**Kick-off: six-rotor agricultural training drone**

Schools that train spray-drone pilots need a full-size electric machine. Students first fly it bare, with batteries only. Later the school hangs a spray kit of the 16-litre class under it. We plan 400 a year.

**Performance**
- Payload is 16 kg besides the batteries, at a take-off mass of no more than 36 kg.
- Full thrust is at least twice the take-off weight.
- It hovers for 20 minutes bare and 9 minutes fully loaded, with a fifth of the charge left.

**Fit**
- Schools already own the batteries: two six-cell packs of 22 Ah, 205 × 92 × 65 mm and 2.7 kg each, with QS12 plugs. They are changed between lessons without tools.
- The spray kit needs screwed mounting points with at least 300 mm clear above the ground.
- With rotors turning, it stays within 2.7 m across.
- One person packs it by hand, without tools, to pass a van opening 1,250 mm wide.

**Use**
- Students land hard. Allow for a level landing at 2 g and full mass.
- It works outdoors in dust and spray mist. The body meets IP33.
- The instructor must be able to add a radio, a light or a sensor without opening the power wiring.

**Cost**
Parts and bought units should stay below US$4,500 a drone. Where a cheaper material costs us some performance but still does a trainer's job, take it and tell me what we gave up.

**Means**
We are a small aircraft-equipment firm with an assembly hall, machine tools and an electronics bench. Around us are the usual subcontractors for plastics, rubber, castings, sheet metal, profiles, composites, printing, wood, springs, coatings and circuit boards. Standard motors, connectors and flight electronics can be bought.

The designer's answer:

**What 36 kg asks of each rotor**

A take-off mass of 36 kg weighs 353 N, so each rotor hovers at 59 N. Bare, with about 19.5 kg in the air, it is 32 N. I plan for a peak of 140 N, and check the structure at 150 N for freshly charged packs.

A 2 g level landing puts 36 × 9.81 × 2 / 4 = 177 N on each of four legs.

**Propeller size against arm length**

Large propellers save current but need long arms. The 2.7 m limit would allow about 34 inches on a motor radius of 917 mm. I take 30 inches (762 mm) on 815 mm, which leaves 53 mm between discs and spans 2,392 mm. The larger layout would let the arms bend half as much again, since bending grows with the cube of the free length: (805/703)³ = 1.5.

**Drive**

A bare hover takes 1.2 N m at 1,850 rpm. Scaled to 59 N, that is 2.2 N m at about 2,500 rpm. The bought 8118 outer-rotor motor is rated 3 N m and peaks at 5.5 N m, so it drives the propeller directly. At 100 rpm/V it gives 0.095 N m/A, and the peak takes 58 A from an 80 A controller. Two sealed 6901 bearings carry the rotor; the lower one takes the thrust.

The blades are moulded in PA6-GF30 and pivot on brass bushes round M5 screws, so that they fold for transport. A 60 g blade with its mass some 0.17 m out pulls about 1.6 kN at 3,800 rpm. Across the eye's (24 − 8) × 6.5 mm that is 16 MPa, before notch effect and fatigue, which a spin test has to cover. The screw is held below by the hub and above by a plate.

**Where the arm folds**

Plug-off arms would put power contacts in students' hands before every flight. A hinge at the body, 130 mm out, would have to lock 103 N m. After a 120° swing its motors would lie on a 1,260 mm circle, already too wide. I put the joint face at 490 mm. It sees 150 × 0.325 = 49 N m, and with the blades laid back the folded drone fits a circle of about 1.1 m.

The hinge halves are 7075-T6, turned and milled. A captive M48 × 1.5 collar draws their faces together by hand, and a 6 mm key opposite the pivot sets the rotor level. Two disc springs press the pivot's bushes, so that a folded arm stays put. The leads run through the joint unbroken, with 45 mm of slack, of which the fold takes 30.

**Tubes and plates: cost decides**

The arms are 40 mm tubes with 2 mm walls. At the root clamp's edge the lever is 703 mm: 150 × 703 / 2,161 mm³ = 49 MPa. Phenolic laminate carries that at about half its strength and is much cheaper than carbon fibre, so I use it for arms, struts, rails, plates and tray. Damp, fatigue and the safety screw's hole are not in that sum; a finished arm must be load-cycled. It also insulates, which suits plates beside a 50 V board.

The price is stiffness. At 7 GPa, a plain arm rises about 23 mm in a loaded hover; carbon would move about 3 mm.

Two 3 mm plates, 48 mm apart, hold six root clamps sawn from one extruded profile. Spacing the plates turns each arm's moment into pull and push along them.

**Legs that miss the body**

Legs on the core plates would start about 112 mm from the middle, pass through the shell and reach 337 mm out to their heels. Instead, four struts join the arms outside the shell, and the legs hang from them at 216 mm, with 232 mm to go.

The legs are 20 × 2 mm 6061-T6 tube. The landing load acts 168 mm from the socket: 177 × 168 / 464 mm³ = 64 MPa, before the effect of screw holes. Foam sleeves round the lower bends meet the ground.

Braces join the legs crosswise and two rails join the braces. Each rail bracket has a foot with two M4 threads for the spray kit, 349 mm above the ground. The feet reach 4 mm below the sliders, so a flat kit frame clears them.

**Changing packs**

A fixed tray would leave the packs under the body. This one slides 138 mm forward on acetal sliders when a spring plunger is pulled. The packs stand on edge under two straps, 130 mm wide together on a 136 mm pad. The main leads hang in a loop that follows the tray. It dips about 17 mm below the spray kit's mounting faces, outboard of the rails, so the kit must keep clear of it there.

**Power and signals**

The packs in series give 44.4 V. Six drives at 58 A make about 350 A at full throttle, within the plugs' 500 A peak and the sensor's 400 A. The flight supply has no fuse, because one would stop all six rotors together. Each spare socket has its own. Before release each drive socket needs one too, so that shorted arm leads cost one rotor and start no fire. That need is missed; the fuse's rating and its place on the board have to be worked out.

Each arm carries two 12 AWG wires and a signal lead, twisted so that the compass feels less of their field. The satellite receiver and compass sit 106 mm behind the middle, as far from the power leads as the canopy allows. Capped ports in the belly serve added equipment. They alone would leave it without a mounting place, so the front brace has two M4 threads for its holder.

**How the pieces are made**

Six identical arms turn 400 drones into 2,400 motor pods, which pays for die-casting them in A380. The casting also gives the controller a finned floor. Canopy and lower shell are moulded in ABS. Formed sheet would need its bosses bonded on and its openings trimmed. Root clamps, brace feet and rail brackets are lengths of profile. Turned, milled and sawn pieces need no costly tools.

**Assembly and service**

Saddles and distribution board go on the lower plate. Each arm is finished on the bench with its motor, controller and leads, laid in its saddle and pushed against a stop screw. Caps, drive plugs, upper plate and avionics follow, then the shell, landing gear and propellers. To change an arm, take off the canopy, the plates and clamp cap above it and the upper half of its strut ring, unplug its leads and lift it out.

**Check against the brief**

The changes called for before release are not yet in the model: it still has the hand-tightened hinge collars, the solid root clamp halves, the heavy harness and the unstrengthened joints between leg sockets and struts, and lacks the drive fuses and a strap for the folded arms.

- **Payload and take-off mass:** missed on the present estimate. The 14.1 kg budget gives 14.1 + 5.4 + 16 = 35.5 kg, but the pieces with their heavy harness come to about 15.3 kg, hence 36.7 kg. Until weight comes off, payload at 36 kg is 15.3 kg. At least 0.7 kg, plus whatever the new hinge clamps, stronger strut joints, drive fuses and strap add, must go before release, first from the twelve solid root clamp halves, about 0.9 kg together, and from the harness; how thin both can get has to be worked out.
- **Thrust:** met by calculation; 6 × 140 / 353 = 2.4, against 2.
- **Hover time:** to be tested. At about 80% efficiency the drives draw 40 A bare and just under 100 A loaded. With 17.6 Ah usable, that is 26 and about 11 minutes. If the drone weighs 15.3 kg without packs, the bare flight drops to about 24.
- **Span:** met, 2,392 mm of 2,700.
- **Packed width:** met, about 1.1 m of 1.25, by hand.
- **Kit clearance:** met, 349 mm for the 300 asked.
- **Packs:** they fit; the change without tools is to be timed.
- **2 g landing:** to be tested. The leg tube has margin: even tripled at a screw hole, 64 MPa stays under 6061-T6's 240 MPa. But the load acts 165 mm beside the strut's axis and twists it with up to 177 × 0.165 = 29 N m, before braces and skids take their share. Through the socket's M4 screw that would press 29 / 0.018 = 1.6 kN on the strut's 1.5 mm walls, about 270 MPa and too much for phenolic laminate. Before release the braces' and skids' share has to be worked out, and this joint strengthened for the rest. Rings and one-sided landings need proof.
- **IP33:** to be tested on the body. The motors are open, and plain 6901 bearings have no seals, so both bearings of each motor are the sealed 2RS type. Running in dust and spray mist is still to be tested.
- **Added equipment:** met. The capped ports give power and signals, and the front brace has two M4 threads between the rails, 40 mm apart, for a holder. The holder must stay below the sliding tray; its lead must come down a front leg, or the tray will catch it.
- **Cost:** not costed; parts and bought units have to be priced against US$4,500. Phenolic laminate, identical arms, profiles and bought motors serve it.

Weak spots that stay open:

- With a 1.1 kg drive at its end, the soft arm swings at only about 7 Hz, so the flight controller's filters and gains have to be worked out for it and proven before students fly.
- Keeping the hinge from tipping open about the rim of its faces at full thrust needs 49 / 0.0225 = 2.2 kN. A hand-tightened collar gives perhaps 0.6 kN, and a loaded hover already needs 59 × 0.325 / 0.0225 = 0.85 kN; beyond its preload the collar acts as an elastic tie. So the need for a joint that stays shut is missed, and this needs a load test. Before release an over-centre clamp must replace the collar, press the faces together with more than 2.2 kN by hand and be secured against opening; its linkage has to be worked out, and it may add weight.
- A folded arm stays put only up to a tilt of about 25°. Beyond that it can swing out while the drone is lifted, so a strap must hold the arms before release.

design.py (build123d, millimetres) builds the pieces and their assembly, and ends with product, the parts list, where each made piece names the folder of its shop programs. Its other words: bodies: what moves as one, the first standing still; joins: how the copies of a body hold; joints: a tree, each at 0 in the pose drawn; after: joints that move first; holds_by: the pair that keeps a setting, or hand, or load; stops: copies that meet at the end of a range; cables: drawn only; order: each copy with the way it comes from, and how far; show: about six seconds of the product at work; comes_out: pulls right out; carries: the load of its use; yearly: how many are made in a year; spec: the ratings, loads, sizes and flows of such a product; drives: what moves each axis; tools: tool points with their payload; balances: it walks, flies, swims or balances. Part 1 of 3:

FILE: design.py
"""Six-rotor agricultural drone, 16-litre class, with the trainer's battery tray."""
import functools
import math

from build123d import *

# Heights are measured from the plane of the arms, and places along an arm from the middle of the body. The nose points to -y.

ARMS = 6
ARM_HEIGHT = 575
MOTOR_R = 815
TUBE_D, TUBE_WALL = 40, 2
SEAT_D = TUBE_D + 0.1  # the sockets that an arm tube is bonded into
CLEAR = {3: 3.4, 4: 4.5, 5: 5.5}
PITCH = {3: 0.5, 4: 0.7, 5: 0.8}

# Shell: the right half of three outlines, from nose to tail. Rim x, y; crease x, y, z; crown x, y.
SHELL = [
    (0, -177, 0, -176, 6, 0, -72), (19, -177, 19, -176, 6, 11, -71), (37, -174, 35, -173, 8, 22, -68),
    (54, -165, 51, -161, 24, 33, -64), (70, -156, 67, -151, 34, 43, -58), (87, -146, 84, -141, 38, 52, -52),
    (104, -136, 101, -131, 37, 60, -46), (121, -126, 118, -122, 30, 66, -40), (134, -113, 130, -110, 24, 72, -34),
    (137, -92, 129, -88, 27, 77, -28), (132, -62, 120, -58, 39, 82, -21), (126, -32, 112, -28, 50, 86, -11),
    (125, 0, 110, 0, 54, 89, 3), (126, 32, 113, 32, 52, 92, 26), (132, 62, 123, 62, 46, 94, 50),
    (137, 92, 130, 88, 38, 93, 70), (134, 113, 128, 108, 34, 87, 85), (121, 126, 116, 121, 36, 79, 95),
    (104, 136, 100, 130, 39, 69, 104), (87, 146, 83, 140, 40, 58, 111), (70, 156, 66, 150, 39, 47, 117),
    (54, 165, 51, 159, 36, 36, 121), (37, 174, 35, 168, 32, 24, 124), (19, 177, 18, 172, 30, 12, 126),
    (0, 177, 0, 172, 30, 0, 126)]
CROWN_Z, BELLY, SHELL_WALL = 66, 0.62, 2.5
SCOOPS = [((58, 10, 60, 80), (67, -22, 63, 87)), ((47, 30, 46, 68), (62, -2, 49, 77))]  # two steps, each floor and mouth: z, y0, y1, half width
SHOULDER, SHOULDER_X = ((48, 4, 70, 13), (67, -10, 78, 20)), 117  # a step in each flank beside the scoop, in the same way
SCOOP_R = 6
SEAM, GASKET_T, GASKET_W = 1.3, 2, 4  # the foam is squeezed by 35%
PAN_Z = -34
PAN_TUCK = [(-12, 0.7), (-22, 2), (-29, 5.5), (-33, 12), (PAN_Z, 19)]  # z, and how far the side is tucked in there
PAN_SPAN = (135, 115)  # a tuck of this size would reach the middle, across and along
PAN_FLOOR = PAN_Z + SHELL_WALL
LID_SCREWS = [(0, -150, 10), (0, 150, 35), (117, -90, 21), (117, 90, 33), (-117, -90, 21), (-117, 90, 33)]  # where boss and post meet
BOSS_D, BOSS_CORE, INSERT_D, INSERT_L, TOWER_D, POCKET_D = 8, 12.5, 4, 6, 12, 7.5
POST_DRAFT = 1
PORTS, WINDOW_AT, USB_AT = [(-22, -131), (22, -131)], (-22, 131), (22, 131)
PORT_HOLE, LEAD_HOLE = 12.2, 32  # GX12 panel hole, and the way of the main leads
BREATHER_PITCH, BREATHER_D = (100, 100), 2.4  # the barometer breathes through the belly, and condensation drains there
BOOT_HOLE, BOOT_L, BOOT_FLANGE_D, BOOT_FLANGE_T = 48, 12.5, 53, 2.5
BOOT_AT = [127.5, 170.5, 170.5] * 2

# Core
DECK, PLATE_T = 24, 3  # the plates' inner faces lie DECK above and below the arms
DECK_TOP = DECK + PLATE_T
PLATE_R, PLATE_HALF, PLATE_NOTCH = 112, 33, 109
HATCH_R = 60
CLAMP_FROM, CLAMP_L, CLAMP_W, SPLIT = 70, 42, 60, 0.5
CLAMP_MID, CLAMP_PITCH = CLAMP_FROM + CLAMP_L / 2, (30, 50)
ROOT_R = 66  # the tube's inner end, on its stop screw
STOP_R = ROOT_R - 1.5
SPACER_D, SPACER_RS, SPACER_THREAD = 6, (54, 98), 9
BOARD_D, BOARD_T, POST_L = 96, 3.2, 15
BOARD_TOP = -DECK + POST_L + BOARD_T
POST_R, POST_ANGLES = 42, (30, 150, 210, 330)
SOCKET_R, SIGNAL_R, SIGNAL_ANGLE = 23.4, 31.5, 30  # each drive socket faces its arm, and the signal socket stands between two of them
XT90_PINS, XT90_SIZE, XT90_MOUTH, XT90_PLUG = 10.9, (10, 20.8, 27.1), 24.6, (20, 13)  # XT90PW right-angle socket, its mouth from its pins; the plug's sheath and nose
XT30_PINS, XT30_SIZE, XT30_PLUG = 5, (5.2, 10.2, 7), (10, 4)  # XT30 power connector
SOCKET_Z = BOARD_TOP + XT90_SIZE[0] / 2
SPARES = [(x, y) for x in (3.6, -3.6) for y in (40.5, -40.5)]
HEADER_Y, MAIN_PITCH, MAIN_HOLE = 11, 15, 7
SENSOR_SIZE, SENSOR_WINDOW = (27, 18, 8), 11.2
FC_Y, FC_SIZE, FC_PLATE, FC_PLATE_T = -18, (56, 40, 16), (84, 44), 2
DAMPERS = [(x, FC_Y + y) for x in (-36, 36) for y in (-14, 14)]
DAMPER_H, DAMPER_HOLE = 8, 5
FC_Z = DECK_TOP + DAMPER_H + FC_PLATE_T
PMU_AT, PMU_SIZE = (-14, 36), (40, 26, 13)
SLOTS = [((0, 13), 26, 9, 0), ((17, 38), 14, 9, 0)]  # cable slots in the hatch: middle, length, width, angle
RADIO_AT, RADIO_SIZE = (0, -79), (20, 28, 9)
GPS_AT, GPS_D, GPS_H, SHIELD_D, SHIELD_T, STANDOFF_L = (0, 106), 50, 17, 60, 1.6, 12  # as far from the power leads as the canopy allows
STANDOFFS, SHIELD_LUG = [(0, 82), (-17, 102), (17, 102)], (22.5, -16.5)

# Leads
MAIN_WIRE, DRIVE_WIRE, PHASE_WIRE, SIGNAL_WIRE = 10.5, 4.5, 3, 2.5  # 4, 12 and 14 AWG in silicone, and a screened pair
BRAID_D, TWIST_PITCH = 10, 50  # each arm's leads are twisted, so that the compass does not feel their current, and sleeved against chafing
WIRE_GRIP = 0.88  # a rubber hole closes to this share of its wire
BUNG_DEEP, BUNG_L, BUNG_WEB, BUNG_WALL, BUNG_SQUEEZE, BUNG_SLIT = 80, 14, 6, 2.5, 0.5, 0.8  # its web lies so deep in the tube that the drive plug can back out of its socket
BUNG_AT, SLACK_R = ROOT_R + BUNG_DEEP, 5  # between plug and bung the two wires swell apart by so much, in one loose turn
COIL_FROM, COIL_R, COIL_PITCH, COIL_LEAD = BUNG_AT + BUNG_WEB, 10, 100, 60  # 45 mm of slack in each arm, of which the fold takes 30
TIE_Z, TIE_SIZE, TIE_HEAD, TIE_ANGLE = -103, (4.8, 1.3), (8, 5.6, 7.9), -45
MAIN_BEND, LOOP_AT, LOOP_R = 40, (-138, 127, -237), 33  # the main leads' loop has 50 mm to spare at the tray's front stop

# Folding joint
JOINT_FROM, JOINT_FACE, JOINT_TO = 427, 490, 559
SLEEVE_D, WAY_D, FLANGE_D, FLANGE_L = 43, 24, 46.2, 16
THREAD_D, THREAD_PITCH, THREAD_L = 48, 1.5, 19  # M48 x 1.5, hard anodised and waxed
THREAD_PLAY = 0.1  # off the pitch diameter of the fork's and the pin's thread, and off the fork's crest, so that each runs freely in its hard-anodised mate
INNER_END, OUTER_START = 467, 500  # the tubes' ends in their sockets
PIVOT_BACK, PIVOT_SIDE = 7.5, 14.5
TONGUE_W, TONGUE_D, TONGUE_FROM = 14, 45, 7.5
EYE_R = (TONGUE_D / 2 - TONGUE_FROM) / 2
TONGUE_L = PIVOT_BACK + EYE_R
TONGUE_WAY_D, TONGUE_WAY_Y = 18, -2.5  # the leads pass beside the tongue
BUSH_D, BUSH_BORE, BUSH_L, BUSH_FLANGE_D, BUSH_FLANGE_T = 8, 6.1, 6.8, 12.5, 1  # one from each side, loose on the pin, so that faces and key locate the locked arm
THRUST_D, THRUST_T, THRUST_TAB, TAB_HOLE = 13, 0.5, (3, 2), (3.2, 2.5)  # the hard washer under the lower bush: its tab, wide and deep, stands in a hole in the fork
HINGE_DISC, HINGE_DISCS, HINGE_SQUEEZE = (12.5, 6.2, 0.7, 1), 2, 0.2  # DIN 2093 A 12.5, nested: 1150 N on the bushes, whose friction of 1.7 N m keeps the arm where it is folded
FORK_TOP, FORK_LOW = TONGUE_W / 2 + BUSH_FLANGE_T, -10.7  # the cheeks; the unloaded stack enters between them with 0.5 to spare
FORK_DEEP, FORK_FROM, KNUCKLE_R, HINGE_LEAD = 18.5, 4, 7, 0.8
THRUST_Z = -FORK_TOP - THRUST_T
DISCS_Z = THRUST_Z - HINGE_DISC[3] + HINGE_DISC[2]  # the first disc's hollow side, at its inner edge
PIN_SEAT, PIN_HEAD_SEAT, PIN_PLAY, PIN_PILOT, PIN_TRAVEL = 6, 7.5, 0.1, 1.8, 0.6  # head and pilot bear in the cheeks, and the pin can be screwed in so much further
PIN_THREAD, PIN_PITCH, PIN_RELIEF, PIN_ENDS, PIN_KEY = 5, 0.5, (4.2, 1.1), (-14, 15.2), (3, 2.2)  # M5 x 0.5, and a hexagon socket
PIN_SHOULDER = DISCS_Z - HINGE_DISCS * HINGE_DISC[2] + HINGE_SQUEEZE
KEY_W, KEY_L, KEY_FROM, KEY_TO, KEY_PLAY, NOTCH_L, NOTCH_TO, NOTCH_R = 6, 3.5, 12.5, 18.5, 0.08, 4, 21, 2  # the key opposite the hinge sets the rotor level
RELIEF_R, FLANGE_LEAD = 3, 2.5  # room for the folded half
FOLD = 120
COLLAR_FROM, COLLAR_L, COLLAR_D, COLLAR_BORE, COLLAR_THREAD, COLLAR_TURNS = 470, 43, 52, 46.5, 22, 21
FLUTES, FLUTE_D, FLUTE_DEEP, FLUTE_L = 18, 10, 0.7, 33
GROOVE_AT, GROOVE_W, GROOVE_D = 32, 2, 49.6  # round the collar, near its lip
SPRING_T = 1.5  # the locked collar presses its wave spring solid, which then drags on it for more than a turn
SPRING_AT = JOINT_FACE + FLANGE_L
RIVETS_AT, RIVET_HOLE, RIVET_SUNK = (445, 528), 3.3, 0.15  # the heads lie low enough for the collar to pass
RIVET_D, RIVET_HEAD, RIVET_GRIP = 3.2, 6, 3.45  # DIN 7337 B
GUIDE_T, GUIDE_D, EYE_DROP, EYE_D, EYE_BORE = 3, 47, 30, 13, 8.5
GUIDE_HUB_L = JOINT_TO - COLLAR_FROM - COLLAR_L - COLLAR_TURNS * THREAD_PITCH  # it caps the sleeve, and stops the collar while that still rides on the flange

# Pod: origin on the motor's axis, the arm comes from -x
POD_R, POD_WALL, POD_DECK, POD_DECK_T, POD_BOTTOM, POD_SPLIT, DRAFT = 42, 2.5, 8, 3, -22, 0.35, 2
POD_GASKET_T = 1  # the foam is squeezed by 30%
CUFF_R, CUFF_FROM, CUFF_TO, TUBE_STOP, NECK_HALF, NECK_LOW = 23, -93, -46, -49, 17, -15
EAR_MID, EAR_SIZE, EAR_T, EAR_PITCH = -72, (38, 63), 6.5, (24, 53)
POD_BOSS_R, POD_BOSS_ANGLE, POD_BOSS_D = 33, 50, 7
POD_SCREWS = [(POD_BOSS_R * math.cos(math.radians(a)), POD_BOSS_R * math.sin(math.radians(a))) for a in (POD_BOSS_ANGLE, -POD_BOSS_ANGLE)]
GATE_PAD = (2.4, 20)  # a flat where the gate is trimmed
FINS, FIN_PITCH, FIN_SIZE, FIN_H = 5, 8, (60, 2.4), 6
LUG_X, LUG_SIZE, LUG_Z, LUG_HOLE = -73, (7, 14), -36, 6
SAFETY_BOSS_D, SAFETY_BOSS_Z = 9, CUFF_R + 2.5
PHASE_AT, PHASE_HOLE, DRAIN_AT, DRAIN_D = (-31, 0), 12, (34, 0), 3
ESC_X, ESC_SIZE = -6, (52, 38, 13)
MR60_AT, MR60_PINS, MR60_SIZE, MR60_PLUG = (-10, 16.5), 6.5, (8, 21, 15), (15, 8)  # the MR60 socket's mouth on the controller, and its plug
ESC_TOP = POD_BOTTOM + POD_WALL + ESC_SIZE[2]
CAGE_ARC, CAGE_LOW, CAGE_HIGH, CAGE_T, CAGE_FLOOR_T = 120, -29, 30, 3, 4
CAGE_WASHER = (9, 3.2, 0.8)  # ISO 7093 M3
CAGE_R, CAGE_TOP_R, CAGE_RIM, CAGE_BAND, CAGE_HUB = 60, 63, 4, 8, (28, 38)
SPOKES, SPOKE_W, POSTS, POST_W = (-58, -29, 0, 29, 58), 4, (-56, -19, 19, 56), (6, 3.6)

# Motor: 8118 outer rotor on two 6901 bearings
BEARING_BORE, BEARING_D, BEARING_W, INNER_RING_D = 12, 24, 6, 15.8
BEARING_SEAT, FLOATING_SEAT, JOURNAL_D = 23.99, 24.02, 12.01  # K7, G7 and k5 for a 6901: the lower one takes the thrust
WAVE_D, WAVE_BORE, WAVE_T, WAVE_H = 23.6, 19.8, 0.3, 1.2  # the upper one floats on a wave washer
STATOR_D, STATOR_BORE, STATOR_H, STATOR_Z, TEETH, POLES = 81, 44, 18, 15.5, 36, 42
STATOR_TOP = STATOR_Z + STATOR_H
CARRIER_D, CARRIER_WAIST, PILOT_D, CARRIER_PCD, CARRIER_SCREWS, CARRIER_THREAD = 48, 21, 28, 37, 4, 7
BEARINGS_Z = (7, STATOR_TOP - BEARING_W)
BELL_D, BELL_FROM, BELL_TOP, YOKE_BORE, MAGNET_BORE = 88, 13, 41, 85, 82
CAP_RIM, CAP_UNDER, CAP_HUB_D, CAP_HUB_Z, CAP_NOSE_D = 38.5, 36.5, 30, 34, 15.4
VENTS, VENT_D, VENT_R = 6, 10, 28
SHAFT_FROM, SHAFT_PRESS, SHAFT_HEAD_D, SHAFT_HEAD_H, SHAFT_THREAD = 7.3, 12.04, 16, 3, 13
SHAFT_WASHER = (15, 5.3, 2)  # DIN 7349 M5

# Propeller, 30 inch: 32 N at 1850 rpm and 1.2 N m, 140 N at 3800 rpm and 5.5 N m. The blades rise toward their tips, so that spin balances lift.
HUB_T, HUB_W, HUB_WAIST_D, HUB_PCD, PIVOT_R, YOKE_T = 8, 24, 32, 23, 40, 3
ROOT_D, ROOT_T, ROOT_BORE, WASHER_D, WASHER_BORE, WASHER_T = 24, 6.5, 8, 20, 8.4, 1
ROOT_GATE_D, ROOT_GATE_H = 4.5, 0.4  # a pad where the gate is trimmed
BLADE_DISC, DISC_FITTED = (16, 8.2, 0.4, 0.9), 0.6  # two DIN 2093 C 16 in series press with 140 N, and take up a stack 0.6 short or 0.4 long
HUB_TOP = BELL_TOP + HUB_T
BLADE_Z = HUB_TOP + WASHER_T + ROOT_T / 2
DISC_Z = HUB_TOP + ROOT_T + 2 * WASHER_T
YOKE_Z = DISC_Z + 2 * DISC_FITTED
BLADE_L, TIP_R = 341, 8
BLADE = [  # at even steps from the pivot to the tip: leading y, trailing y, leading z, trailing z, thickness
    (11, -11, 0.2, 0.1, 6), (12.5, -14.5, 1.2, -0.1, 6.1), (14, -24, 3, -2.5, 5.9), (17, -35, 5.5, -5.5, 5.4), (19, -41, 7.5, -7.5, 4.9), (19, -42, 8, -7.5, 4.6),
    (18, -40.5, 8.5, -6, 4.3), (17, -38, 8.5, -4.5, 4), (16, -34.5, 8.5, -2.5, 3.7), (14.5, -31, 8.5, -1, 3.4), (13, -28, 8.5, 0.5, 3.1),
    (11.5, -25, 8.5, 2, 2.8), (10, -22, 8.5, 3.5, 2.5), (8, -19.5, 8.5, 4.5, 2.2), (5.5, -17, 8.5, 5.5, 2), (1, -14, 8.5, 7, 1.7)]
CAMBER, CAMBER_FROM = 0.06, 90  # its share of the chord, and how far from the pivot it is fully grown
NECK_FULLNESS = 0.6  # the neck is fuller than an aerofoil, so that it runs flush into the eye
BLADE_FOLD = (-130, 150)  # to within 3 degrees of the hub screws one way and the yoke the other

# Cross supports
RING_AT = [243, 222, 222] * 2
RING_W, RING_T, RING_EAR, RING_HALF, RING_EAR_T = 10, 2.5, 29, 34, 9.5
STRUT_FLAT = -RING_EAR_T
STRUT_Z, STRUT_D, STRUT_BORE = -12, 18, 15
END_NOSE, END_NECK, END_COLLAR, END_SPIGOT = 5, 11, 3, 16
SIDE_EAR = Vector(RING_AT[0], RING_EAR, STRUT_Z)
FORE_EAR = Vector(RING_AT[1], -RING_EAR, STRUT_Z).rotate(Axis.Z, 360 / ARMS)
STRUT_SPAN = (SIDE_EAR - FORE_EAR).length
LEG_ALONG = 36  # from the ear on the slanted arm
SOCKET_EYE = STRUT_D + 0.1
SOCKET_D, SOCKET_TOP, SOCKET_FLOOR, SOCKET_BOTTOM, LEG_BOLT_Z = 25, 0, -30, -64, -50

# Landing gear
LEG_D, LEG_WALL, LEG_BEND_R, KNEE_Z, SPLAY, RAKE, LEG_END_Y = 20, 2, 50, -118, 19, 22, 165
LEG_SEAT = LEG_D + 0.1
FOAM_D, FOAM_FROM_Y, FOAM_L = 36, 190, 172
SKID_Z = FOAM_D / 2 - ARM_HEIGHT
LEG_TOP = FORE_EAR + (SIDE_EAR - FORE_EAR).normalized() * LEG_ALONG
LEG_WAY = Vector(math.tan(math.radians(SPLAY)), math.tan(math.radians(RAKE)), -1)
KNEE = Vector(LEG_TOP.X, LEG_TOP.Y, KNEE_Z)
HEEL = KNEE + LEG_WAY * (KNEE_Z - SKID_Z)
COUPLER_COLLAR, COUPLER_D, COUPLER_SPIGOT, COUPLER_SCREW = 8, 22, 24, 12
SKID_L = 2 * (LEG_END_Y - COUPLER_COLLAR)
FOOT_Z, FOOT_L, FOOT_HALF, FOOT_BACK, FOOT_EYE, FOOT_TIP, FOOT_PITCH = -203, 26, 8.5, 15.5, 26, 33, 16
BRACE_H, BRACE_T, BRACE_END = 16, 6, 7
HOLDER_PITCH = 40  # two M4 threads in each brace, between the rails: the front pair takes a holder for added equipment
GEAR_OUT = Vector(0, math.cos(math.radians(RAKE)), math.sin(math.radians(RAKE)))  # square to the plane of the rear legs
FOOT_AT = KNEE + LEG_WAY * (KNEE_Z - FOOT_Z)
FOOT_IN = LEG_WAY.cross(GEAR_OUT).normalized() * -1
BRACE_EYE = FOOT_AT + FOOT_IN * FOOT_EYE
RAIL_X, RAIL_D, RAIL_BORE, BRACKET_L, BRACKET_PITCH, BRACKET_DEEP, RAIL_IN = 81, 12, 8, 52, 40, 12, 7
RAIL_SEAT = RAIL_D + 0.1
MOUNTS, MOUNT_THREAD, MOUNT_DROP, MOUNT_W = [(-12, -7), (12, -7)], 9, 14, 11  # M4 threads for the tank, in a foot under each rail bracket that stands 4 below all that slides
BRACKET_AT = BRACE_EYE - GEAR_OUT * BRACE_T / 2
RAIL_Z, RAIL_FREE = BRACKET_AT.Z, BRACKET_AT.Y - BRACKET_DEEP
TRAY_SIZE, TRAY_T, TRAY_Z = (190, 236), 3, -191
PAD_SIZE, PAD_T, BAR_L, BAR_SIZE, BAR_PITCH = (136, 186), 2, 186, (8, 6), 170
TRAY_HOLES, STRAP_SLOTS, STRAP_SLOT = (146, 202), (142, 110), (30, 5)
STRAP_SIZE, PLUG_STRAP_SIZE = (25, 1.5), (12, 1.5)  # two 22 Ah packs of 205 x 92 x 65 stand on edge between the slots, against the front bar
BAR_TIES, TIE_SLOT = (-40, 40), (10, 5)
PLUG_STRAP_Y, PLUG_STRAP_SLOT = -10, (18, 5)
SLIDERS_Y, SLIDER_W, SLIDER_L, SLIDER_PITCH, SLIDER_PLAY = (76, -25), 20, 16, 12, 0.2
SUNK_D, SUNK_H = 6.72, 1.86  # ISO 10642 M3: the sliders' screws lie flush under the plugs and leads
LATCH_THREAD, LATCH_PIN, LATCH_TRAVEL, LATCH_BOSS = 15, 4, 4, 8  # M8 x 1 index plunger, which points out to the left
RAIL_STOP = (16, RAIL_SEAT, 12)  # bonded to each rail against the latched tray, so that the tray only slides forward
LATCH_SEAT = RAIL_D / 2 + 0.5 + LATCH_THREAD
TRAY_TRAVEL = (-(RAIL_FREE + SLIDERS_Y[1] - SLIDER_L / 2), 0)
PACK_PLUG_SIZE, PACK_PLUG_PINS, PACK_PLUG_MOUTH = (18, 44, 46), 21.5, -46  # QS12, on edge beside the packs; the pack's half needs 46 of the 64 up to the front bar

UP = (Align.CENTER, Align.CENTER, Align.MIN)
DOWN = (Align.CENTER, Align.CENTER, Align.MAX)
ARM_ANGLES = [k * 360 / ARMS for k in range(ARMS)]
CORNERS = [(1, 1), (-1, -1), (-1, 1), (1, -1)]  # the first two take the right-hand leg


def polar(r, angle):
    return r * math.cos(math.radians(angle)), r * math.sin(math.radians(angle))


def on_arms(points):
    """The points (along, across) on every arm."""
    return [tuple(Vector(*p).rotate(Axis.Z, a))[:2] for a in ARM_ANGLES for p in points]


def grid(dx, dy, x=0.0):
    return [(x + i * dx / 2, j * dy / 2) for i in (-1, 1) for j in (-1, 1)]


CLAMP_SCREWS = on_arms(grid(*CLAMP_PITCH, CLAMP_MID))
INNER_SPACERS, OUTER_SPACERS = ([polar(r, a + 30) for a in ARM_ANGLES] for r in SPACER_RS)
BOARD_POSTS = [polar(POST_R, a) for a in POST_ANGLES]


def outline(points, plane=Plane.XZ):
    """A closed sketch through the points: the half section of a turned piece, or a profile."""
    with BuildSketch(plane) as sketch:
        with BuildLine():
            Polyline(*points, close=True)
        make_face()
    return sketch.sketch


def bore(d, at, along, depth, point=False):
    """What a drill takes away, from a place along a direction."""
    section = [(0, 0), (d / 2, 0), (d / 2, depth), (0, depth + 0.3 * d * point)]
    return Plane(Vector(*at), z_dir=Vector(*along)) * Solid.revolve(Face(Wire.make_polygon([(r, 0, z) for r, z in section])), 360, Axis.Z)


def tapped(m, at, along, depth):
    """A blind thread, with the tap drill running three pitches further."""
    return [bore(m, at, along, depth), bore(m - PITCH[m], at, along, depth + 3 * PITCH[m], point=True)]


def cone(d, z0, z1, draft, at=(0, 0)):
    """A boss or pin of diameter d at z0, which narrows toward z1 by the draft."""
    return Solid.make_cone(d / 2, d / 2 - abs(z1 - z0) * math.tan(math.radians(draft)), abs(z1 - z0), Plane((*at, z0), z_dir=(0, 0, z1 - z0)))


# ---------------------------------------------------------------- shell

def loop(half, inset=0.0, drop=0.0):
    """A closed curve through the right half's points and their mirror images."""
    points = [Vector(*p) for p in half] + [Vector(-x, y, z) for x, y, z in half[-2:0:-1]]
    ways = [points[(k + 1) % len(points)] - points[k - 1] for k in range(len(points))]
    moved = [p + Vector(-w.Y, w.X, 0).normalized() * inset - Vector(0, 0, drop) for p, w in zip(points, ways)]
    return Wire([Edge.make_spline(moved, periodic=True, parameters=list(range(len(moved) + 1)))])


def rim(z, inset=0.0, tuck=0.0):
    return loop([(r[0] * (1 - tuck / PAN_SPAN[0]), r[1] * (1 - tuck / PAN_SPAN[1]), z) for r in SHELL], inset)


def skinned(first, second, *rest):
    """A solid with a straight wall between two outlines, and a crowned one through the others."""
    faces = [Face(first), *Shell.make_loft([first, second], ruled=True).faces(), *Shell.make_loft([second, *rest]).faces(), Face(rest[-1])]
    return Solid(Shell(faces)).fix()


def scoop(rows, wall, x=0):
    with BuildPart() as part:
        for z, y0, y1, half in rows:
            with BuildSketch(Plane.XY.offset(z - wall)):
                with Locations((x, (y0 + y1) / 2)):
                    RectangleRounded(2 * (half + wall), y1 - y0 + 2 * wall, SCOOP_R + wall)
        loft()
    return part.part


@functools.cache
def canopy_form(wall=0.0):
    """The canopy's outside, or with a wall the room in it."""
    crease = loop([r[2:5] for r in SHELL], wall, 0.6 * wall)
    belly = loop([((r[2] + r[5]) / 2, (r[3] + r[6]) / 2, r[4] + BELLY * (CROWN_Z - r[4])) for r in SHELL], 0.5 * wall, 0.9 * wall)
    crown = loop([(r[5], r[6], CROWN_Z) for r in SHELL], 0.2 * wall, wall)
    with BuildPart() as form:
        add(skinned(rim(-0.2 * wall, wall), crease, belly, crown))
        for rows in SCOOPS:
            add(scoop(rows, wall), mode=Mode.SUBTRACT)
        add([scoop(SHOULDER, wall, side * SHOULDER_X) for side in (1, -1)], mode=Mode.SUBTRACT)
    return form.part


@functools.cache
def pan_form(wall=0.0):
    """The lower shell's outside, or with a wall the room in it."""
    turned = (0, 0.15, 0.6, 0.92, 1)  # how far each outline faces downward
    rings = [rim(z + wall * t, wall * math.sqrt(1 - t * t), tuck) for (z, tuck), t in zip(PAN_TUCK, turned)]
    return skinned(rim(-SEAM + 0.2 * wall, wall), *rings)


def boot_seats():
    return [bore(BOOT_HOLE, (*polar(r - 20, a), 0), (*polar(1, a), 0), 24) for r, a in zip(BOOT_AT, ARM_ANGLES)]


@functools.cache
def canopy_room():
    """The room under the canopy, less the screw bosses and with their holes."""
    with BuildPart() as room:
        add(canopy_form(SHELL_WALL))
        for *at, z in LID_SCREWS:
            add(cone(BOSS_D + 1, z + 28, z, 1, at), mode=Mode.SUBTRACT)
            add([bore(INSERT_D, (*at, z - 0.5), (0, 0, 1), INSERT_L + 0.5), cone(INSERT_D - 0.1, z, z + BOSS_CORE, 2, at)])
    return room.part


def make_canopy():
    with BuildPart() as canopy:
        add(canopy_form())
        add(canopy_room(), mode=Mode.SUBTRACT)
        add(boot_seats(), mode=Mode.SUBTRACT)
    return canopy.part


PAN_POSTS = [(at, z) for *at, z in LID_SCREWS] + [(at, -DECK_TOP) for at in OUTER_SPACERS]  # hollow posts up to the canopy and the lower plate


def widening(d, top, z=PAN_Z - 1):
    """A post of diameter d at its top is so wide at z."""
    return d + 2 * (top - z) * math.tan(math.radians(POST_DRAFT))


@functools.cache
def pan_room():
    with BuildPart() as room:
        add(pan_form(SHELL_WALL))
        add([cone(widening(TOWER_D, top), PAN_Z - 1, top, POST_DRAFT, at) for at, top in PAN_POSTS], mode=Mode.SUBTRACT)
    return room.part


def pan_openings():
    """Screw pockets and holes, breathers, and the holes for ports, light, USB socket and main leads."""
    pockets = [cone(widening(POCKET_D, top), PAN_Z - 1, top - SHELL_WALL, POST_DRAFT, at) + bore(CLEAR[3], (*at, top - 4), (0, 0, 1), 4) for at, top in PAN_POSTS]
    holes = [(at, PORT_HOLE) for at in (*PORTS, WINDOW_AT, USB_AT)] + [(at, BREATHER_D) for at in grid(*BREATHER_PITCH)] + [((0, 0), LEAD_HOLE)]
    return pockets + [bore(d, (*at, PAN_Z - 1), (0, 0, 1), SHELL_WALL + 1) for at, d in holes]


def make_lower_shell():
    with BuildPart() as shell:
        add(pan_form())
        add([cone(widening(TOWER_D, top, -5), -5, top, POST_DRAFT, at) for *at, top in LID_SCREWS])
        add(pan_room(), mode=Mode.SUBTRACT)
        add(boot_seats(), mode=Mode.SUBTRACT)
        add(pan_openings(), mode=Mode.SUBTRACT)
    return shell.part


def gasket(toward):
    """The stretch of the rim's seal between two arms."""
    with BuildPart() as seal:
        with BuildSketch() as ring:
            add(Face(rim(0), [rim(0, GASKET_W)]))
            with PolarLocations(150, ARMS):
                Rectangle(120, BOOT_HOLE + 0.4, mode=Mode.SUBTRACT)
        extrude(ring.faces().sort_by_distance((*polar(200, toward), 0))[0], GASKET_T, dir=(0, 0, 1))
    return seal.part


def make_end_gasket():
    return gasket(90)


def make_side_gasket():
    return gasket(30)


def make_arm_boot():
    inner, outer = 0.95 * TUBE_D / 2, BOOT_HOLE / 2 + 0.2  # stretched onto the tube, and squeezed by the shells
    with BuildPart() as boot:
        revolve(outline([(inner, -BOOT_L), (outer, -BOOT_L), (outer, 0), (BOOT_FLANGE_D / 2, 0), (BOOT_FLANGE_D / 2, 1), (outer, BOOT_FLANGE_T), (inner, BOOT_FLANGE_T)]), Axis.Z)
    return boot.part


GROMMET_LOW, GROMMET_HIGH = PAN_Z - 1, -DECK
MAIN_PADS = [(-MAIN_PITCH / 2, 0), (MAIN_PITCH / 2, 0)]


def grommet_form():
    """Its flange is trapped between the lower shell and the lower plate, and a spigot is squeezed into each."""
    r, flange = LEAD_HOLE / 2 + 0.3, LEAD_HOLE / 2 + 3
    section = [(0, GROMMET_LOW), (r - 1, GROMMET_LOW), (r, GROMMET_LOW + 1), (r, PAN_FLOOR), (flange, PAN_FLOOR), (flange, -DECK_TOP), (r, -DECK_TOP), (r, GROMMET_HIGH - 1), (r - 1, GROMMET_HIGH), (0, GROMMET_HIGH)]
    return Solid.revolve(outline(section).face(), 360, Axis.Z)


def make_lead_grommet():
    """It seals and grips both main leads, which are drawn through it and the lower shell before their plugs are soldered on."""
    with BuildPart() as grommet:
        add(grommet_form())
        with Locations(*MAIN_PADS):
            Hole(round(WIRE_GRIP * MAIN_WIRE, 1) / 2)
    return grommet.part


def make_light_window():
    with BuildPart() as window:
        revolve(outline([(0, -1.5), (7, -1.5), (7.5, -1), (7.5, 0), (6, 0), (6, SHELL_WALL - 0.3), (5.7, SHELL_WALL), (0, SHELL_WALL)]), Axis.Z)
    return window.part


# ---------------------------------------------------------------- core

def deck_outline():
    with BuildSketch() as sketch:
        with BuildLine():
            Polyline(*on_arms([(PLATE_R, -PLATE_HALF), (PLATE_R, PLATE_HALF), polar(PLATE_NOTCH, 30)]), close=True)
        make_face()
        fillet(sketch.vertices(), 4)
    return sketch.sketch


def plate(shape, thickness, holes, slots=()):
    with BuildPart() as part:
        extrude(shape, thickness)
        with BuildSketch():
            for d, places in holes:
                with Locations(*places):
                    Circle(d / 2)
            for at, length, width, angle in slots:
                with Locations(at):
                    SlotOverall(length, width, rotation=angle)
        extrude(amount=thickness, mode=Mode.SUBTRACT)
    return part.part


def disc(d):
    with BuildSketch() as sketch:
        Circle(d / 2)
    return sketch.sketch


def pad(size, radius):
    with BuildSketch() as sketch:
        RectangleRounded(*size[:2], radius)
    return sketch.sketch


LOWER_HOLES = [(CLEAR[4], CLAMP_SCREWS), (CLEAR[3], INNER_SPACERS + OUTER_SPACERS + BOARD_POSTS + on_arms([(STOP_R, 0)])), (LEAD_HOLE, [(0, 0)])]
UPPER_HOLES = [(CLEAR[4], CLAMP_SCREWS + on_arms([(CLAMP_MID, 0)])), (CLEAR[3], OUTER_SPACERS + STANDOFFS), (2 * HATCH_R + 2, [(0, 0)])]
CENTRE_HOLES = [(CLEAR[3], INNER_SPACERS), (DAMPER_HOLE, DAMPERS)]
CONTROLLER_HOLES = [(DAMPER_HOLE, [(x, y - FC_Y) for x, y in DAMPERS])]


def make_lower_plate():
    return plate(deck_outline(), PLATE_T, LOWER_HOLES)


def make_upper_plate():
    return plate(deck_outline(), PLATE_T, UPPER_HOLES)


def make_centre_plate():
    return plate(disc(2 * HATCH_R), PLATE_T, CENTRE_HOLES, SLOTS)


def make_controller_plate():
    return plate(pad(FC_PLATE, 6), FC_PLATE_T, CONTROLLER_HOLES)


def clamp_section():
    """Half a root clamp, as extruded: the tube's axis is the origin, the plate lies at DECK."""
    with BuildSketch(Plane.YZ) as section:
        with Locations((0, (DECK + SPLIT) / 2)):
            Rectangle(CLAMP_W, DECK - SPLIT)
        for side in (1, -1):
            Polygon(*[(side * y, z) for y, z in ((8, DECK), (20, DECK - 10), (20, DECK))][::side], align=None, mode=Mode.SUBTRACT)
        fillet(section.vertices().filter_by(lambda v: abs(v.Y - DECK + 10) < 0.01), 2)
        Circle(TUBE_D / 2, mode=Mode.SUBTRACT)
    return section.sketch


def make_root_saddle():
    with BuildPart() as saddle:
        extrude(clamp_section(), CLAMP_L / 2, both=True)
        with Locations(*grid(*CLAMP_PITCH)):
            Hole(4 / 2)
    return saddle.part


def make_root_cap():
    with BuildPart() as cap:
        extrude(clamp_section(), CLAMP_L / 2, both=True)
        with Locations(*grid(*CLAMP_PITCH)):
            Hole(CLEAR[4] / 2)
        Hole(4 / 2)
    return cap.part


def make_spacer():
    with BuildPart() as spacer:
        Cylinder(SPACER_D / 2, 2 * DECK)
        chamfer(spacer.edges().filter_by(GeomType.CIRCLE), 0.3)
        for way in (1, -1):
            add(tapped(3, (0, 0, way * DECK), (0, 0, -way), SPACER_THREAD), mode=Mode.SUBTRACT)
    return spacer.part


DRIVE_PINS = on_arms([(SOCKET_R, -XT90_PINS / 2), (SOCKET_R, XT90_PINS / 2)])
SPARE_PINS = [(x, y + s * XT30_PINS / 2) for x, y in SPARES for s in (-1, 1)]


def make_distribution_board():
    return plate(disc(BOARD_D), BOARD_T, [(3.2, BOARD_POSTS), (MAIN_HOLE, MAIN_PADS), (3.8, DRIVE_PINS), (1.8, SPARE_PINS)])


def make_shield_board():
    return plate(disc(SHIELD_D), SHIELD_T, [(3.2, [(x - GPS_AT[0], y - GPS_AT[1]) for x, y in STANDOFFS])])


# ---------------------------------------------------------------- arms

def tube(d, inside, length, holes=()):
    """A tube along x from the origin; holes: diameter, place, direction, depth."""
    with BuildPart() as part:
        with BuildSketch(Plane.YZ):
            Circle(d / 2)
            Circle(inside / 2, mode=Mode.SUBTRACT)
        extrude(amount=length)
        for hole in holes:
            add(bore(*hole), mode=Mode.SUBTRACT)
    return part.part


def rivet_holes(x):
    return [(RIVET_HOLE, (x, side * TUBE_D / 2, 0), (0, -side, 0), 5) for side in (1, -1)]


INNER_TUBE_HOLES = [(4.2, (CLAMP_MID - ROOT_R, 0, TUBE_D / 2), (0, 0, -1), 5), *rivet_holes(RIVETS_AT[0] - ROOT_R)]
OUTER_TUBE_HOLES = [(4.2, (MOTOR_R + EAR_MID - OUTER_START, 0, TUBE_D / 2), (0, 0, -1), 5), *rivet_holes(RIVETS_AT[1] - OUTER_START)]
INNER_TUBE_L, OUTER_TUBE_L = INNER_END - ROOT_R, MOTOR_R + TUBE_STOP - OUTER_START


def make_inner_tube():
    return tube(TUBE_D, TUBE_D - 2 * TUBE_WALL, INNER_TUBE_L, INNER_TUBE_HOLES)


def make_outer_tube():
    return tube(TUBE_D, TUBE_D - 2 * TUBE_WALL, OUTER_TUBE_L, OUTER_TUBE_HOLES)


BUNG_R = TUBE_D / 2 - TUBE_WALL + BUNG_SQUEEZE


def bung_room():
    """The hollow behind its web, inside the skirt that keeps it square in the tube."""
    return cone(2 * (BUNG_R - BUNG_WALL), BUNG_L, BUNG_WEB, DRAFT)


def make_arm_bung():
    """It is slipped over the leads and pressed into the loose arm by a shouldered mandrel, which shuts the slit. It keeps a pull on the leads from their plugs."""
    with BuildPart() as bung:
        revolve(outline([(0, 0), (BUNG_R - 1.5, 0), (BUNG_R, 2), (BUNG_R, BUNG_L), (0, BUNG_L)]), Axis.Z)
        add(bung_room(), mode=Mode.SUBTRACT)
        Hole(round(WIRE_GRIP * BRAID_D, 1) / 2)
        Box(BUNG_R, BUNG_SLIT, BUNG_L, align=(Align.MIN, Align.CENTER, Align.MIN), mode=Mode.SUBTRACT)
    return bung.part


STOP_FLANK = FLANGE_D / 2 - PIVOT_SIDE  # from the pivot to the side of the folded half
VALLEY = Vector(-PIVOT_BACK, PIVOT_SIDE) + Vector(math.sqrt((KNUCKLE_R + RELIEF_R) ** 2 - (STOP_FLANK - RELIEF_R) ** 2), STOP_FLANK - RELIEF_R).rotate(Axis.Z, FOLD)


def fold_relief():
    """What the inner half gives up beside its knuckle, so that the outer half can swing round. Its flank is the stop."""
    pivot, foot = (-PIVOT_BACK, PIVOT_SIDE), VALLEY + Vector(*polar(RELIEF_R, FOLD + 90))
    with BuildSketch() as relief:
        Polygon(pivot, (8, PIVOT_SIDE), (8, 32), foot + Vector(*polar(12, FOLD)), foot, VALLEY, align=None)
        with Locations(VALLEY, (KNUCKLE_R + RELIEF_R - PIVOT_BACK, PIVOT_SIDE)):
            Circle(RELIEF_R)
        with Locations(pivot):
            Circle(KNUCKLE_R, mode=Mode.SUBTRACT)
    return relief.sketch


def rivet_seats(x):
    """Holes with the 120 degree countersink of a blind rivet."""
    r, head = RIVET_HOLE / 2, RIVET_HEAD / 2
    seat = Solid.revolve(outline([(0, 0), (head, 0), (head, RIVET_SUNK), (r, RIVET_SUNK + (head - r) * math.tan(math.radians(30))), (r, 3), (0, 3)]).face(), 360, Axis.Z)
    return [Plane((x, side * SLEEVE_D / 2, 0), z_dir=(0, -side, 0)) * seat for side in (1, -1)]


PIN_BORES = [(PIN_HEAD_SEAT, FORK_LOW), (PIN_SEAT, FORK_TOP + PIN_PILOT + PIN_TRAVEL), (PIN_THREAD, THREAD_D / 2)]  # in line from below: diameter, and the height that it reaches
TAB_AT = (-FORK_DEEP, PIVOT_SIDE, THRUST_Z + THRUST_T / 2)


def make_fork_half():
    """The inner half of the folding joint; its face is x = 0."""
    end, floor, pivot = JOINT_FROM - JOINT_FACE, INNER_END - JOINT_FACE, (-PIVOT_BACK, PIVOT_SIDE)
    slot = [(HINGE_LEAD, FORK_TOP + 2 * HINGE_LEAD), (-HINGE_LEAD, FORK_TOP), (-FORK_DEEP, FORK_TOP), (-FORK_DEEP, FORK_LOW), (-HINGE_LEAD, FORK_LOW), (HINGE_LEAD, FORK_LOW - 2 * HINGE_LEAD)]
    with BuildPart() as half:
        revolve(outline([(0, WAY_D / 2 + 1), (0, THREAD_D / 2 - 1), (-1, THREAD_D / 2), (-THREAD_L, THREAD_D / 2), (-THREAD_L, SLEEVE_D / 2), (end + 0.4, SLEEVE_D / 2), (end, SLEEVE_D / 2 - 0.4),
                         (end, SEAT_D / 2 + 0.4), (end + 0.4, SEAT_D / 2), (floor, SEAT_D / 2), (floor, WAY_D / 2), (-1, WAY_D / 2)], Plane.XY), Axis.X)
        extrude(outline(slot, Plane.XZ.offset(-FORK_FROM)), THREAD_D, dir=(0, 1, 0), mode=Mode.SUBTRACT)
        extrude(fold_relief(), THREAD_D, both=True, mode=Mode.SUBTRACT)
        with BuildSketch(Plane.YZ):  # the key's notch
            RectangleRounded(NOTCH_TO, KEY_W, NOTCH_R, align=(Align.MAX, Align.CENTER))
        extrude(amount=-NOTCH_L, mode=Mode.SUBTRACT)
        for d, to in PIN_BORES:
            add(bore(d, (*pivot, -THREAD_D / 2), (0, 0, 1), THREAD_D / 2 + to), mode=Mode.SUBTRACT)
        add(bore(TAB_HOLE[0], TAB_AT, (-1, 0, 0), TAB_HOLE[1], point=True), mode=Mode.SUBTRACT)
        add(rivet_seats(RIVETS_AT[0] - JOINT_FACE), mode=Mode.SUBTRACT)
    return half.part


def tongue_plan():
    """The tongue from above, with its round tip."""
    with BuildSketch() as sketch:
        with Locations((-PIVOT_BACK, TONGUE_FROM + EYE_R)):
            Circle(EYE_R)
            Rectangle(PIVOT_BACK, 2 * EYE_R + 2, align=(Align.MIN, Align.CENTER))
    return sketch.sketch


def make_tongue_half():
    """The outer half of the folding joint; its face is x = 0."""
    end, floor = JOINT_TO - JOINT_FACE, OUTER_START - JOINT_FACE
    with BuildPart() as half:
        with BuildSketch(Plane.YZ):
            Circle(TONGUE_D / 2)
            with Locations((TONGUE_FROM, 0)):
                Rectangle(TONGUE_D, TONGUE_W, align=(Align.MIN, Align.CENTER), mode=Mode.INTERSECT)
        extrude(amount=-TONGUE_L)
        extrude(tongue_plan(), TONGUE_W, both=True, mode=Mode.INTERSECT)
        with Locations((0, -KEY_FROM, 0)):
            Box(KEY_L, KEY_TO - KEY_FROM, KEY_W - KEY_PLAY, align=(Align.MAX, Align.MAX, Align.CENTER))
        chamfer(half.edges(Select.LAST).group_by(Axis.X)[0], HINGE_LEAD)
        revolve(outline([(0, 0), (0, TONGUE_D / 2), (FLANGE_LEAD, FLANGE_D / 2), (FLANGE_L, FLANGE_D / 2), (FLANGE_L, SLEEVE_D / 2), (end - 0.4, SLEEVE_D / 2), (end, SLEEVE_D / 2 - 0.4),
                         (end, SEAT_D / 2 + 0.4), (end - 0.4, SEAT_D / 2), (floor, SEAT_D / 2), (floor, 0)], Plane.XY), Axis.X)
        with Locations(Plane((0, TONGUE_WAY_Y, 0), z_dir=(-1, 0, 0))):
            CounterSinkHole(TONGUE_WAY_D / 2, TONGUE_WAY_D / 2 + HINGE_LEAD, floor, 90)
        with Locations((-PIVOT_BACK, PIVOT_SIDE, 0)):
            Hole(BUSH_D / 2, TONGUE_W)
        add(rivet_seats(RIVETS_AT[1] - JOINT_FACE), mode=Mode.SUBTRACT)
    return half.part


def make_hinge_bush():
    """Bonded into the tongue up to its flange, which lies on z = 0 and is a friction face. The flange's chamfer leads it into the fork."""
    r, hole, flange, top = BUSH_D / 2 - 0.03, BUSH_BORE / 2, BUSH_FLANGE_D / 2, BUSH_FLANGE_T
    with BuildPart() as part:
        revolve(outline([(hole, -BUSH_L), (r - 0.3, -BUSH_L), (r, 0.3 - BUSH_L), (r, 0), (flange, 0), (flange, top - 0.3), (flange - 0.3, top), (hole, top)]), Axis.Z)
    return part.part


def make_hinge_washer():
    """It takes the disc springs' edge. Its tab keeps it from turning with the arm, so that nothing rubs on the springs or works the pin loose."""
    root, half = PIVOT_BACK - FORK_DEEP + 0.5, THRUST_TAB[0] / 2
    tip = PIVOT_BACK - FORK_DEEP - THRUST_TAB[1]
    with BuildPart() as washer:
        with BuildSketch() as shape:
            Circle(THRUST_D / 2)
            Polygon((0, -THRUST_D / 2 + 1), (0, THRUST_D / 2 - 1), (root, half), (tip, half), (tip, -half), (root, -half), align=None)
            fillet(shape.vertices().group_by(Axis.X)[0], 0.5)
            Circle(HINGE_DISC[1] / 2, mode=Mode.SUBTRACT)
        extrude(amount=THRUST_T)
    return washer.part


def make_hinge_pin():
    """The pivot, screwed in from below with threadlocker. Its shoulder presses the disc springs: 150 degrees past snug sets the friction, whatever the stack measures, and takes up wear."""
    head, r, thread_r, neck = (PIN_HEAD_SEAT - PIN_PLAY) / 2, (PIN_SEAT - PIN_PLAY) / 2, PIN_THREAD / 2, PIN_RELIEF[0] / 2
    (low, tip), pilot = PIN_ENDS, FORK_TOP + PIN_PILOT
    with BuildPart() as pin:
        revolve(outline([(0, low), (head - 0.5, low), (head, low + 0.5), (head, PIN_SHOULDER), (r, PIN_SHOULDER), (r, pilot - 0.3), (r - 0.3, pilot), (neck, pilot), (neck, pilot + PIN_RELIEF[1]),
                         (thread_r, pilot + PIN_RELIEF[1]), (thread_r, tip - 0.4), (thread_r - 0.4, tip), (0, tip)]), Axis.Z)
        add(bore(PIN_KEY[0], (0, 0, low), (0, 0, 1), PIN_KEY[1] + 0.3, point=True), mode=Mode.SUBTRACT)
        with BuildSketch(Plane.XY.offset(low)):
            RegularPolygon(PIN_KEY[0] / 2 + 0.02, 6, major_radius=False)
        extrude(amount=PIN_KEY[1], mode=Mode.SUBTRACT)
    return pin.part


def bush(outside, inside, length):
    with BuildPart() as part:
        Cylinder(outside / 2, length)
        chamfer(part.edges().filter_by(GeomType.CIRCLE), 0.3)
        Hole(inside / 2)
    return part.part


BLADE_BUSH = (ROOT_BORE - 0.2, 5.1, YOKE_Z - HUB_TOP)  # the screw clamps it solid, and the disc springs set the friction
BEARING_SPACER = (CAP_NOSE_D, BEARING_BORE + 0.2, BEARINGS_Z[1] - BEARINGS_Z[0] - BEARING_W)  # takes the shaft screw's pull past the balls


def make_blade_bush():
    return bush(*BLADE_BUSH)


def make_bearing_spacer():
    return bush(*BEARING_SPACER)


COLLAR_LIP = SPRING_AT + SPRING_T - COLLAR_FROM


def make_lock_collar():
    """Along z, from its threaded mouth."""
    r = COLLAR_D / 2
    with BuildPart() as collar:
        revolve(outline([(THREAD_D / 2 + 0.4, 0), (r - 0.5, 0), (r, 0.5), (r, COLLAR_L - 2), (r - 2, COLLAR_L), (SLEEVE_D / 2 + 0.2, COLLAR_L), (SLEEVE_D / 2 + 0.2, COLLAR_LIP),
                         (COLLAR_BORE / 2, COLLAR_LIP), (COLLAR_BORE / 2, COLLAR_THREAD), (THREAD_D / 2, COLLAR_THREAD), (THREAD_D / 2, 0.4)]), Axis.Z)
        with BuildSketch(Plane.XY.offset(COLLAR_L)):
            with PolarLocations(r + FLUTE_D / 2 - FLUTE_DEEP, FLUTES):
                Circle(FLUTE_D / 2)
        extrude(amount=-FLUTE_L, mode=Mode.SUBTRACT)
        with Locations((0, 0, GROOVE_AT)):
            add(make_ring(COLLAR_D + 1, GROOVE_D, GROOVE_W), mode=Mode.SUBTRACT)
    return collar.part


def make_hose_guide():
    with BuildPart() as guide:
        with BuildSketch():
            Circle(GUIDE_D / 2)
            with Locations((0, -EYE_DROP)):
                Circle(EYE_D / 2)
            with Locations((0, -GUIDE_D / 2)):
                Rectangle(EYE_BORE, 8)
            Circle(TUBE_D / 2 + 0.1, mode=Mode.SUBTRACT)
            with Locations((0, -EYE_DROP)):
                Circle(EYE_BORE / 2, mode=Mode.SUBTRACT)
        extrude(amount=GUIDE_T)
        add(cone(GUIDE_D, GUIDE_T, GUIDE_T + GUIDE_HUB_L, 0.6))
        add(cone(SLEEVE_D + 0.5, GUIDE_T + GUIDE_HUB_L, GUIDE_T, 0.6), mode=Mode.SUBTRACT)
    return guide.part

# ---------------------------------------------------------------- drives

def block(size, at, z0, z1, draft, radius=1.5):
    """A rounded block of that size at z0, which narrows toward z1 by the draft."""
    less = abs(z1 - z0) * math.tan(math.radians(draft))
    with BuildPart() as part:
        for z, inset in ((z0, 0), (z1, less)):
            with BuildSketch(Plane.XY.offset(z)):
                with Locations(at):
                    RectangleRounded(size[0] - 2 * inset, size[1] - 2 * inset, radius - inset)
        loft()
    return part.part


def half_round(r, x0, x1, way, lean):
    """Half a cylinder along x, above (way 1) or below the split; lean: the draft of its two ends."""
    slope = [way * math.tan(math.radians(a)) for a in lean]
    low, high = way * POD_SPLIT, way * (r + 1)
    with BuildPart() as part:
        with BuildSketch(Plane.YZ.offset(x0 - 2)):
            Circle(r)
        extrude(amount=x1 - x0 + 4)
        extrude(outline([(x0, low), (x1, low), (x1 - slope[1] * high, high), (x0 + slope[0] * high, high)]), r + 1, both=True, mode=Mode.INTERSECT)
    return part.part


def blend(part, radius=0.8):
    """Rounds the inside corners that the last feature has left."""
    fillet([edge for edge in part.edges(Select.NEW) if abs(edge.center().Z) > POD_SPLIT + 0.01], radius)


def pod_form(way):
    """The outside of the pod's top (way 1) or base: drum, neck, cuff and ears."""
    split, far = way * POD_SPLIT, POD_DECK if way > 0 else POD_BOTTOM
    with BuildPart() as form:
        add(cone(2 * POD_R, split, far, DRAFT))
        fillet(form.edges().filter_by(GeomType.CIRCLE).sort_by(Axis.Z)[-1 if way > 0 else 0], 2)
        add(block((30, 2 * (NECK_HALF + POD_WALL)), (CUFF_TO + 12, 0), split, POD_DECK if way > 0 else NECK_LOW - POD_WALL, DRAFT))
        add(half_round(CUFF_R, CUFF_FROM, CUFF_TO, way, (DRAFT, DRAFT)))
        blend(form)
        add(block(GATE_PAD, (POD_R - GATE_PAD[0] / 2 + 0.3, 0), split, way * 3, DRAFT, 0.5))
        add(block(EAR_SIZE, (EAR_MID, 0), split, way * EAR_T, DRAFT, 4))
        blend(form)
        if way > 0:
            add(cone(SAFETY_BOSS_D, CUFF_R - 2, SAFETY_BOSS_Z, DRAFT, (EAR_MID, 0)))
            blend(form)
        else:
            add(block(LUG_SIZE, (LUG_X, 0), -CUFF_R + 2, LUG_Z, DRAFT, 2))
            blend(form)
            add([block(FIN_SIZE, (0, (k - (FINS - 1) / 2) * FIN_PITCH), POD_BOTTOM + 0.5, POD_BOTTOM - FIN_H, DRAFT, 1) for k in range(FINS)])
            blend(form)
            add([cone(POD_BOSS_D + 0.6, POD_BOTTOM + 0.5, CAGE_LOW, DRAFT, at) for at in POD_SCREWS])
            blend(form)
    return form.part


def pod_room(way):
    """What the die's core takes out of it."""
    split, far = way * POD_SPLIT, POD_DECK - POD_DECK_T if way > 0 else POD_BOTTOM + POD_WALL
    with BuildPart() as room:
        add(cone(2 * (POD_R - POD_WALL), split, far, DRAFT))
        fillet(room.edges().filter_by(GeomType.CIRCLE).sort_by(Axis.Z)[-1 if way > 0 else 0], 1)
        add(block((30, 2 * NECK_HALF), (TUBE_STOP + 9, 0), split, far if way > 0 else NECK_LOW, DRAFT))
        add(half_round(TUBE_D / 2, CUFF_FROM - 1, TUBE_STOP + 0.7, way, (0, DRAFT)))
        add([cone(POD_BOSS_D + abs(far) * 0.05, far + way, split, 1.5, at) for at in POD_SCREWS], mode=Mode.SUBTRACT)
    return room.part


def pod_casting(way):
    with BuildPart() as casting:
        add(pod_form(way))
        add(pod_room(way), mode=Mode.SUBTRACT)
        if way > 0:
            add(bore(PILOT_D - 1, (0, 0, 1), (0, 0, 1), POD_DECK), mode=Mode.SUBTRACT)
        else:  # the two bosses meet the top, and the cuff stays open to be drawn shut
            add([cone(POD_BOSS_D - 1, -POD_SPLIT, POD_SPLIT, DRAFT, at) for at in POD_SCREWS])
    return casting.part


EAR_SCREWS = grid(*EAR_PITCH, EAR_MID)
CARRIER_HOLES = [polar(CARRIER_PCD / 2, 45 + k * 360 / CARRIER_SCREWS) for k in range(CARRIER_SCREWS)]
HUB_HOLES = [polar(HUB_PCD / 2, 45 + k * 90) for k in range(4)]
BLADE_PIVOTS = [(-PIVOT_R, 0), (PIVOT_R, 0)]
YOKE_HOLES = [(CLEAR[5], BLADE_PIVOTS), (8, [(-18, 0), (0, 0), (18, 0)]), (CLEAR[3], HUB_HOLES)]  # the last let a key through to the hub screws
VENT_HOLES = [polar(VENT_R, 30 + k * 360 / VENTS) for k in range(VENTS)]


def make_pod_top():
    with BuildPart() as top:
        add(pod_casting(1))
        Hole(PILOT_D / 2)
        for d, places in ((CLEAR[3], EAR_SCREWS + CARRIER_HOLES), (3, POD_SCREWS), (PHASE_HOLE, [PHASE_AT]), (4, [(EAR_MID, 0)])):
            with Locations(*places):
                Hole(d / 2)
    return top.part


def make_pod_base():
    with BuildPart() as base:
        add(pod_casting(-1))
        for d, places in ((3, EAR_SCREWS), (CLEAR[3], POD_SCREWS), (DRAIN_D, [DRAIN_AT])):
            with Locations(*places):
                Hole(d / 2)
        add(bore(LUG_HOLE, (LUG_X - 5, 0, -EYE_DROP), (1, 0, 0), 10), mode=Mode.SUBTRACT)
    return base.part


def make_pod_gasket():
    """It runs from one side of the tube round neck and drum to the other."""
    with BuildPart() as seal:
        with BuildSketch():
            for r, neck, cuff, cuff_to, mode in ((POD_R, NECK_HALF + POD_WALL, CUFF_R, CUFF_TO, Mode.ADD), (POD_R - POD_WALL, NECK_HALF, TUBE_D / 2, TUBE_STOP, Mode.SUBTRACT)):
                Circle(r, mode=mode)
                Rectangle(-CUFF_FROM, 2 * neck, align=(Align.MAX, Align.CENTER), mode=mode)
                with Locations((cuff_to, 0)):
                    Rectangle(cuff_to - CUFF_FROM, 2 * cuff, align=(Align.MAX, Align.CENTER), mode=mode)
        extrude(amount=POD_GASKET_T)
    return seal.part


PHASES = [polar(0.8 * PHASE_WIRE, a) for a in (60, 180, 300)]  # from the middle of their grommet
PHASE_FLANGE_T, PHASE_SPIGOT = 2, POD_DECK_T + 1


def make_phase_grommet():
    """It is squeezed into the deck from below, so that its flange keeps it from the bell, and it grips the three phase leads. They are drawn through it before their plug is soldered on."""
    r, flange = PHASE_HOLE / 2 + 0.3, PHASE_HOLE / 2 + 2
    with BuildPart() as grommet:
        revolve(outline([(0, -PHASE_FLANGE_T), (flange, -PHASE_FLANGE_T), (flange, 0), (r, 0), (r, PHASE_SPIGOT - 0.8), (r - 0.8, PHASE_SPIGOT), (0, PHASE_SPIGOT)]), Axis.Z)
        with Locations(*PHASES):
            Hole(round(WIRE_GRIP * PHASE_WIRE, 1) / 2)
    return grommet.part


def sector(points):
    """A section turned through the cage's arc."""
    return Solid.revolve(outline(points, Plane.XZ.rotated((0, 0, -CAGE_ARC / 2))).face(), CAGE_ARC, Axis.Z)


def make_guard_cage():
    bottom, under = CAGE_LOW - CAGE_FLOOR_T, CAGE_HIGH - CAGE_T
    under_r = CAGE_TOP_R - (CAGE_TOP_R - CAGE_R) * CAGE_T / (CAGE_HIGH - CAGE_LOW)
    with BuildPart() as posts:
        for angle in POSTS:
            taper = [(-POST_W[0] / 2, CAGE_LOW), (POST_W[0] / 2, CAGE_LOW), (POST_W[1] / 2, CAGE_HIGH), (-POST_W[1] / 2, CAGE_HIGH)]
            extrude(outline(taper, Plane.YZ.offset(CAGE_R - 10)).rotate(Axis.Z, angle), 20, dir=(*polar(1, angle), 0))
        add(sector([(CAGE_R - CAGE_RIM, CAGE_LOW), (CAGE_R, CAGE_LOW), (CAGE_TOP_R, CAGE_HIGH), (CAGE_TOP_R - CAGE_T, CAGE_HIGH)]), mode=Mode.INTERSECT)
    with BuildPart() as cage:
        for r0, r1 in (CAGE_HUB, (CAGE_R - CAGE_RIM, CAGE_R)):
            add(sector([(r0, bottom), (r1, bottom), (r1, CAGE_LOW), (r0, CAGE_LOW)]))
        with BuildSketch(Plane.XY.offset(bottom)):
            with Locations(*[Location((*polar((CAGE_HUB[1] + CAGE_R - CAGE_RIM) / 2, a), 0), (0, 0, a)) for a in SPOKES]):
                Rectangle(CAGE_R - CAGE_HUB[1] - 1, SPOKE_W)
        extrude(amount=CAGE_FLOOR_T)
        add(posts.part)
        add(sector([(under_r, under), (CAGE_TOP_R + CAGE_BAND, under), (CAGE_TOP_R + CAGE_BAND, CAGE_HIGH), (CAGE_TOP_R, CAGE_HIGH)]))
        with Locations(*POD_SCREWS):
            Hole(CLEAR[3] / 2)
    return cage.part
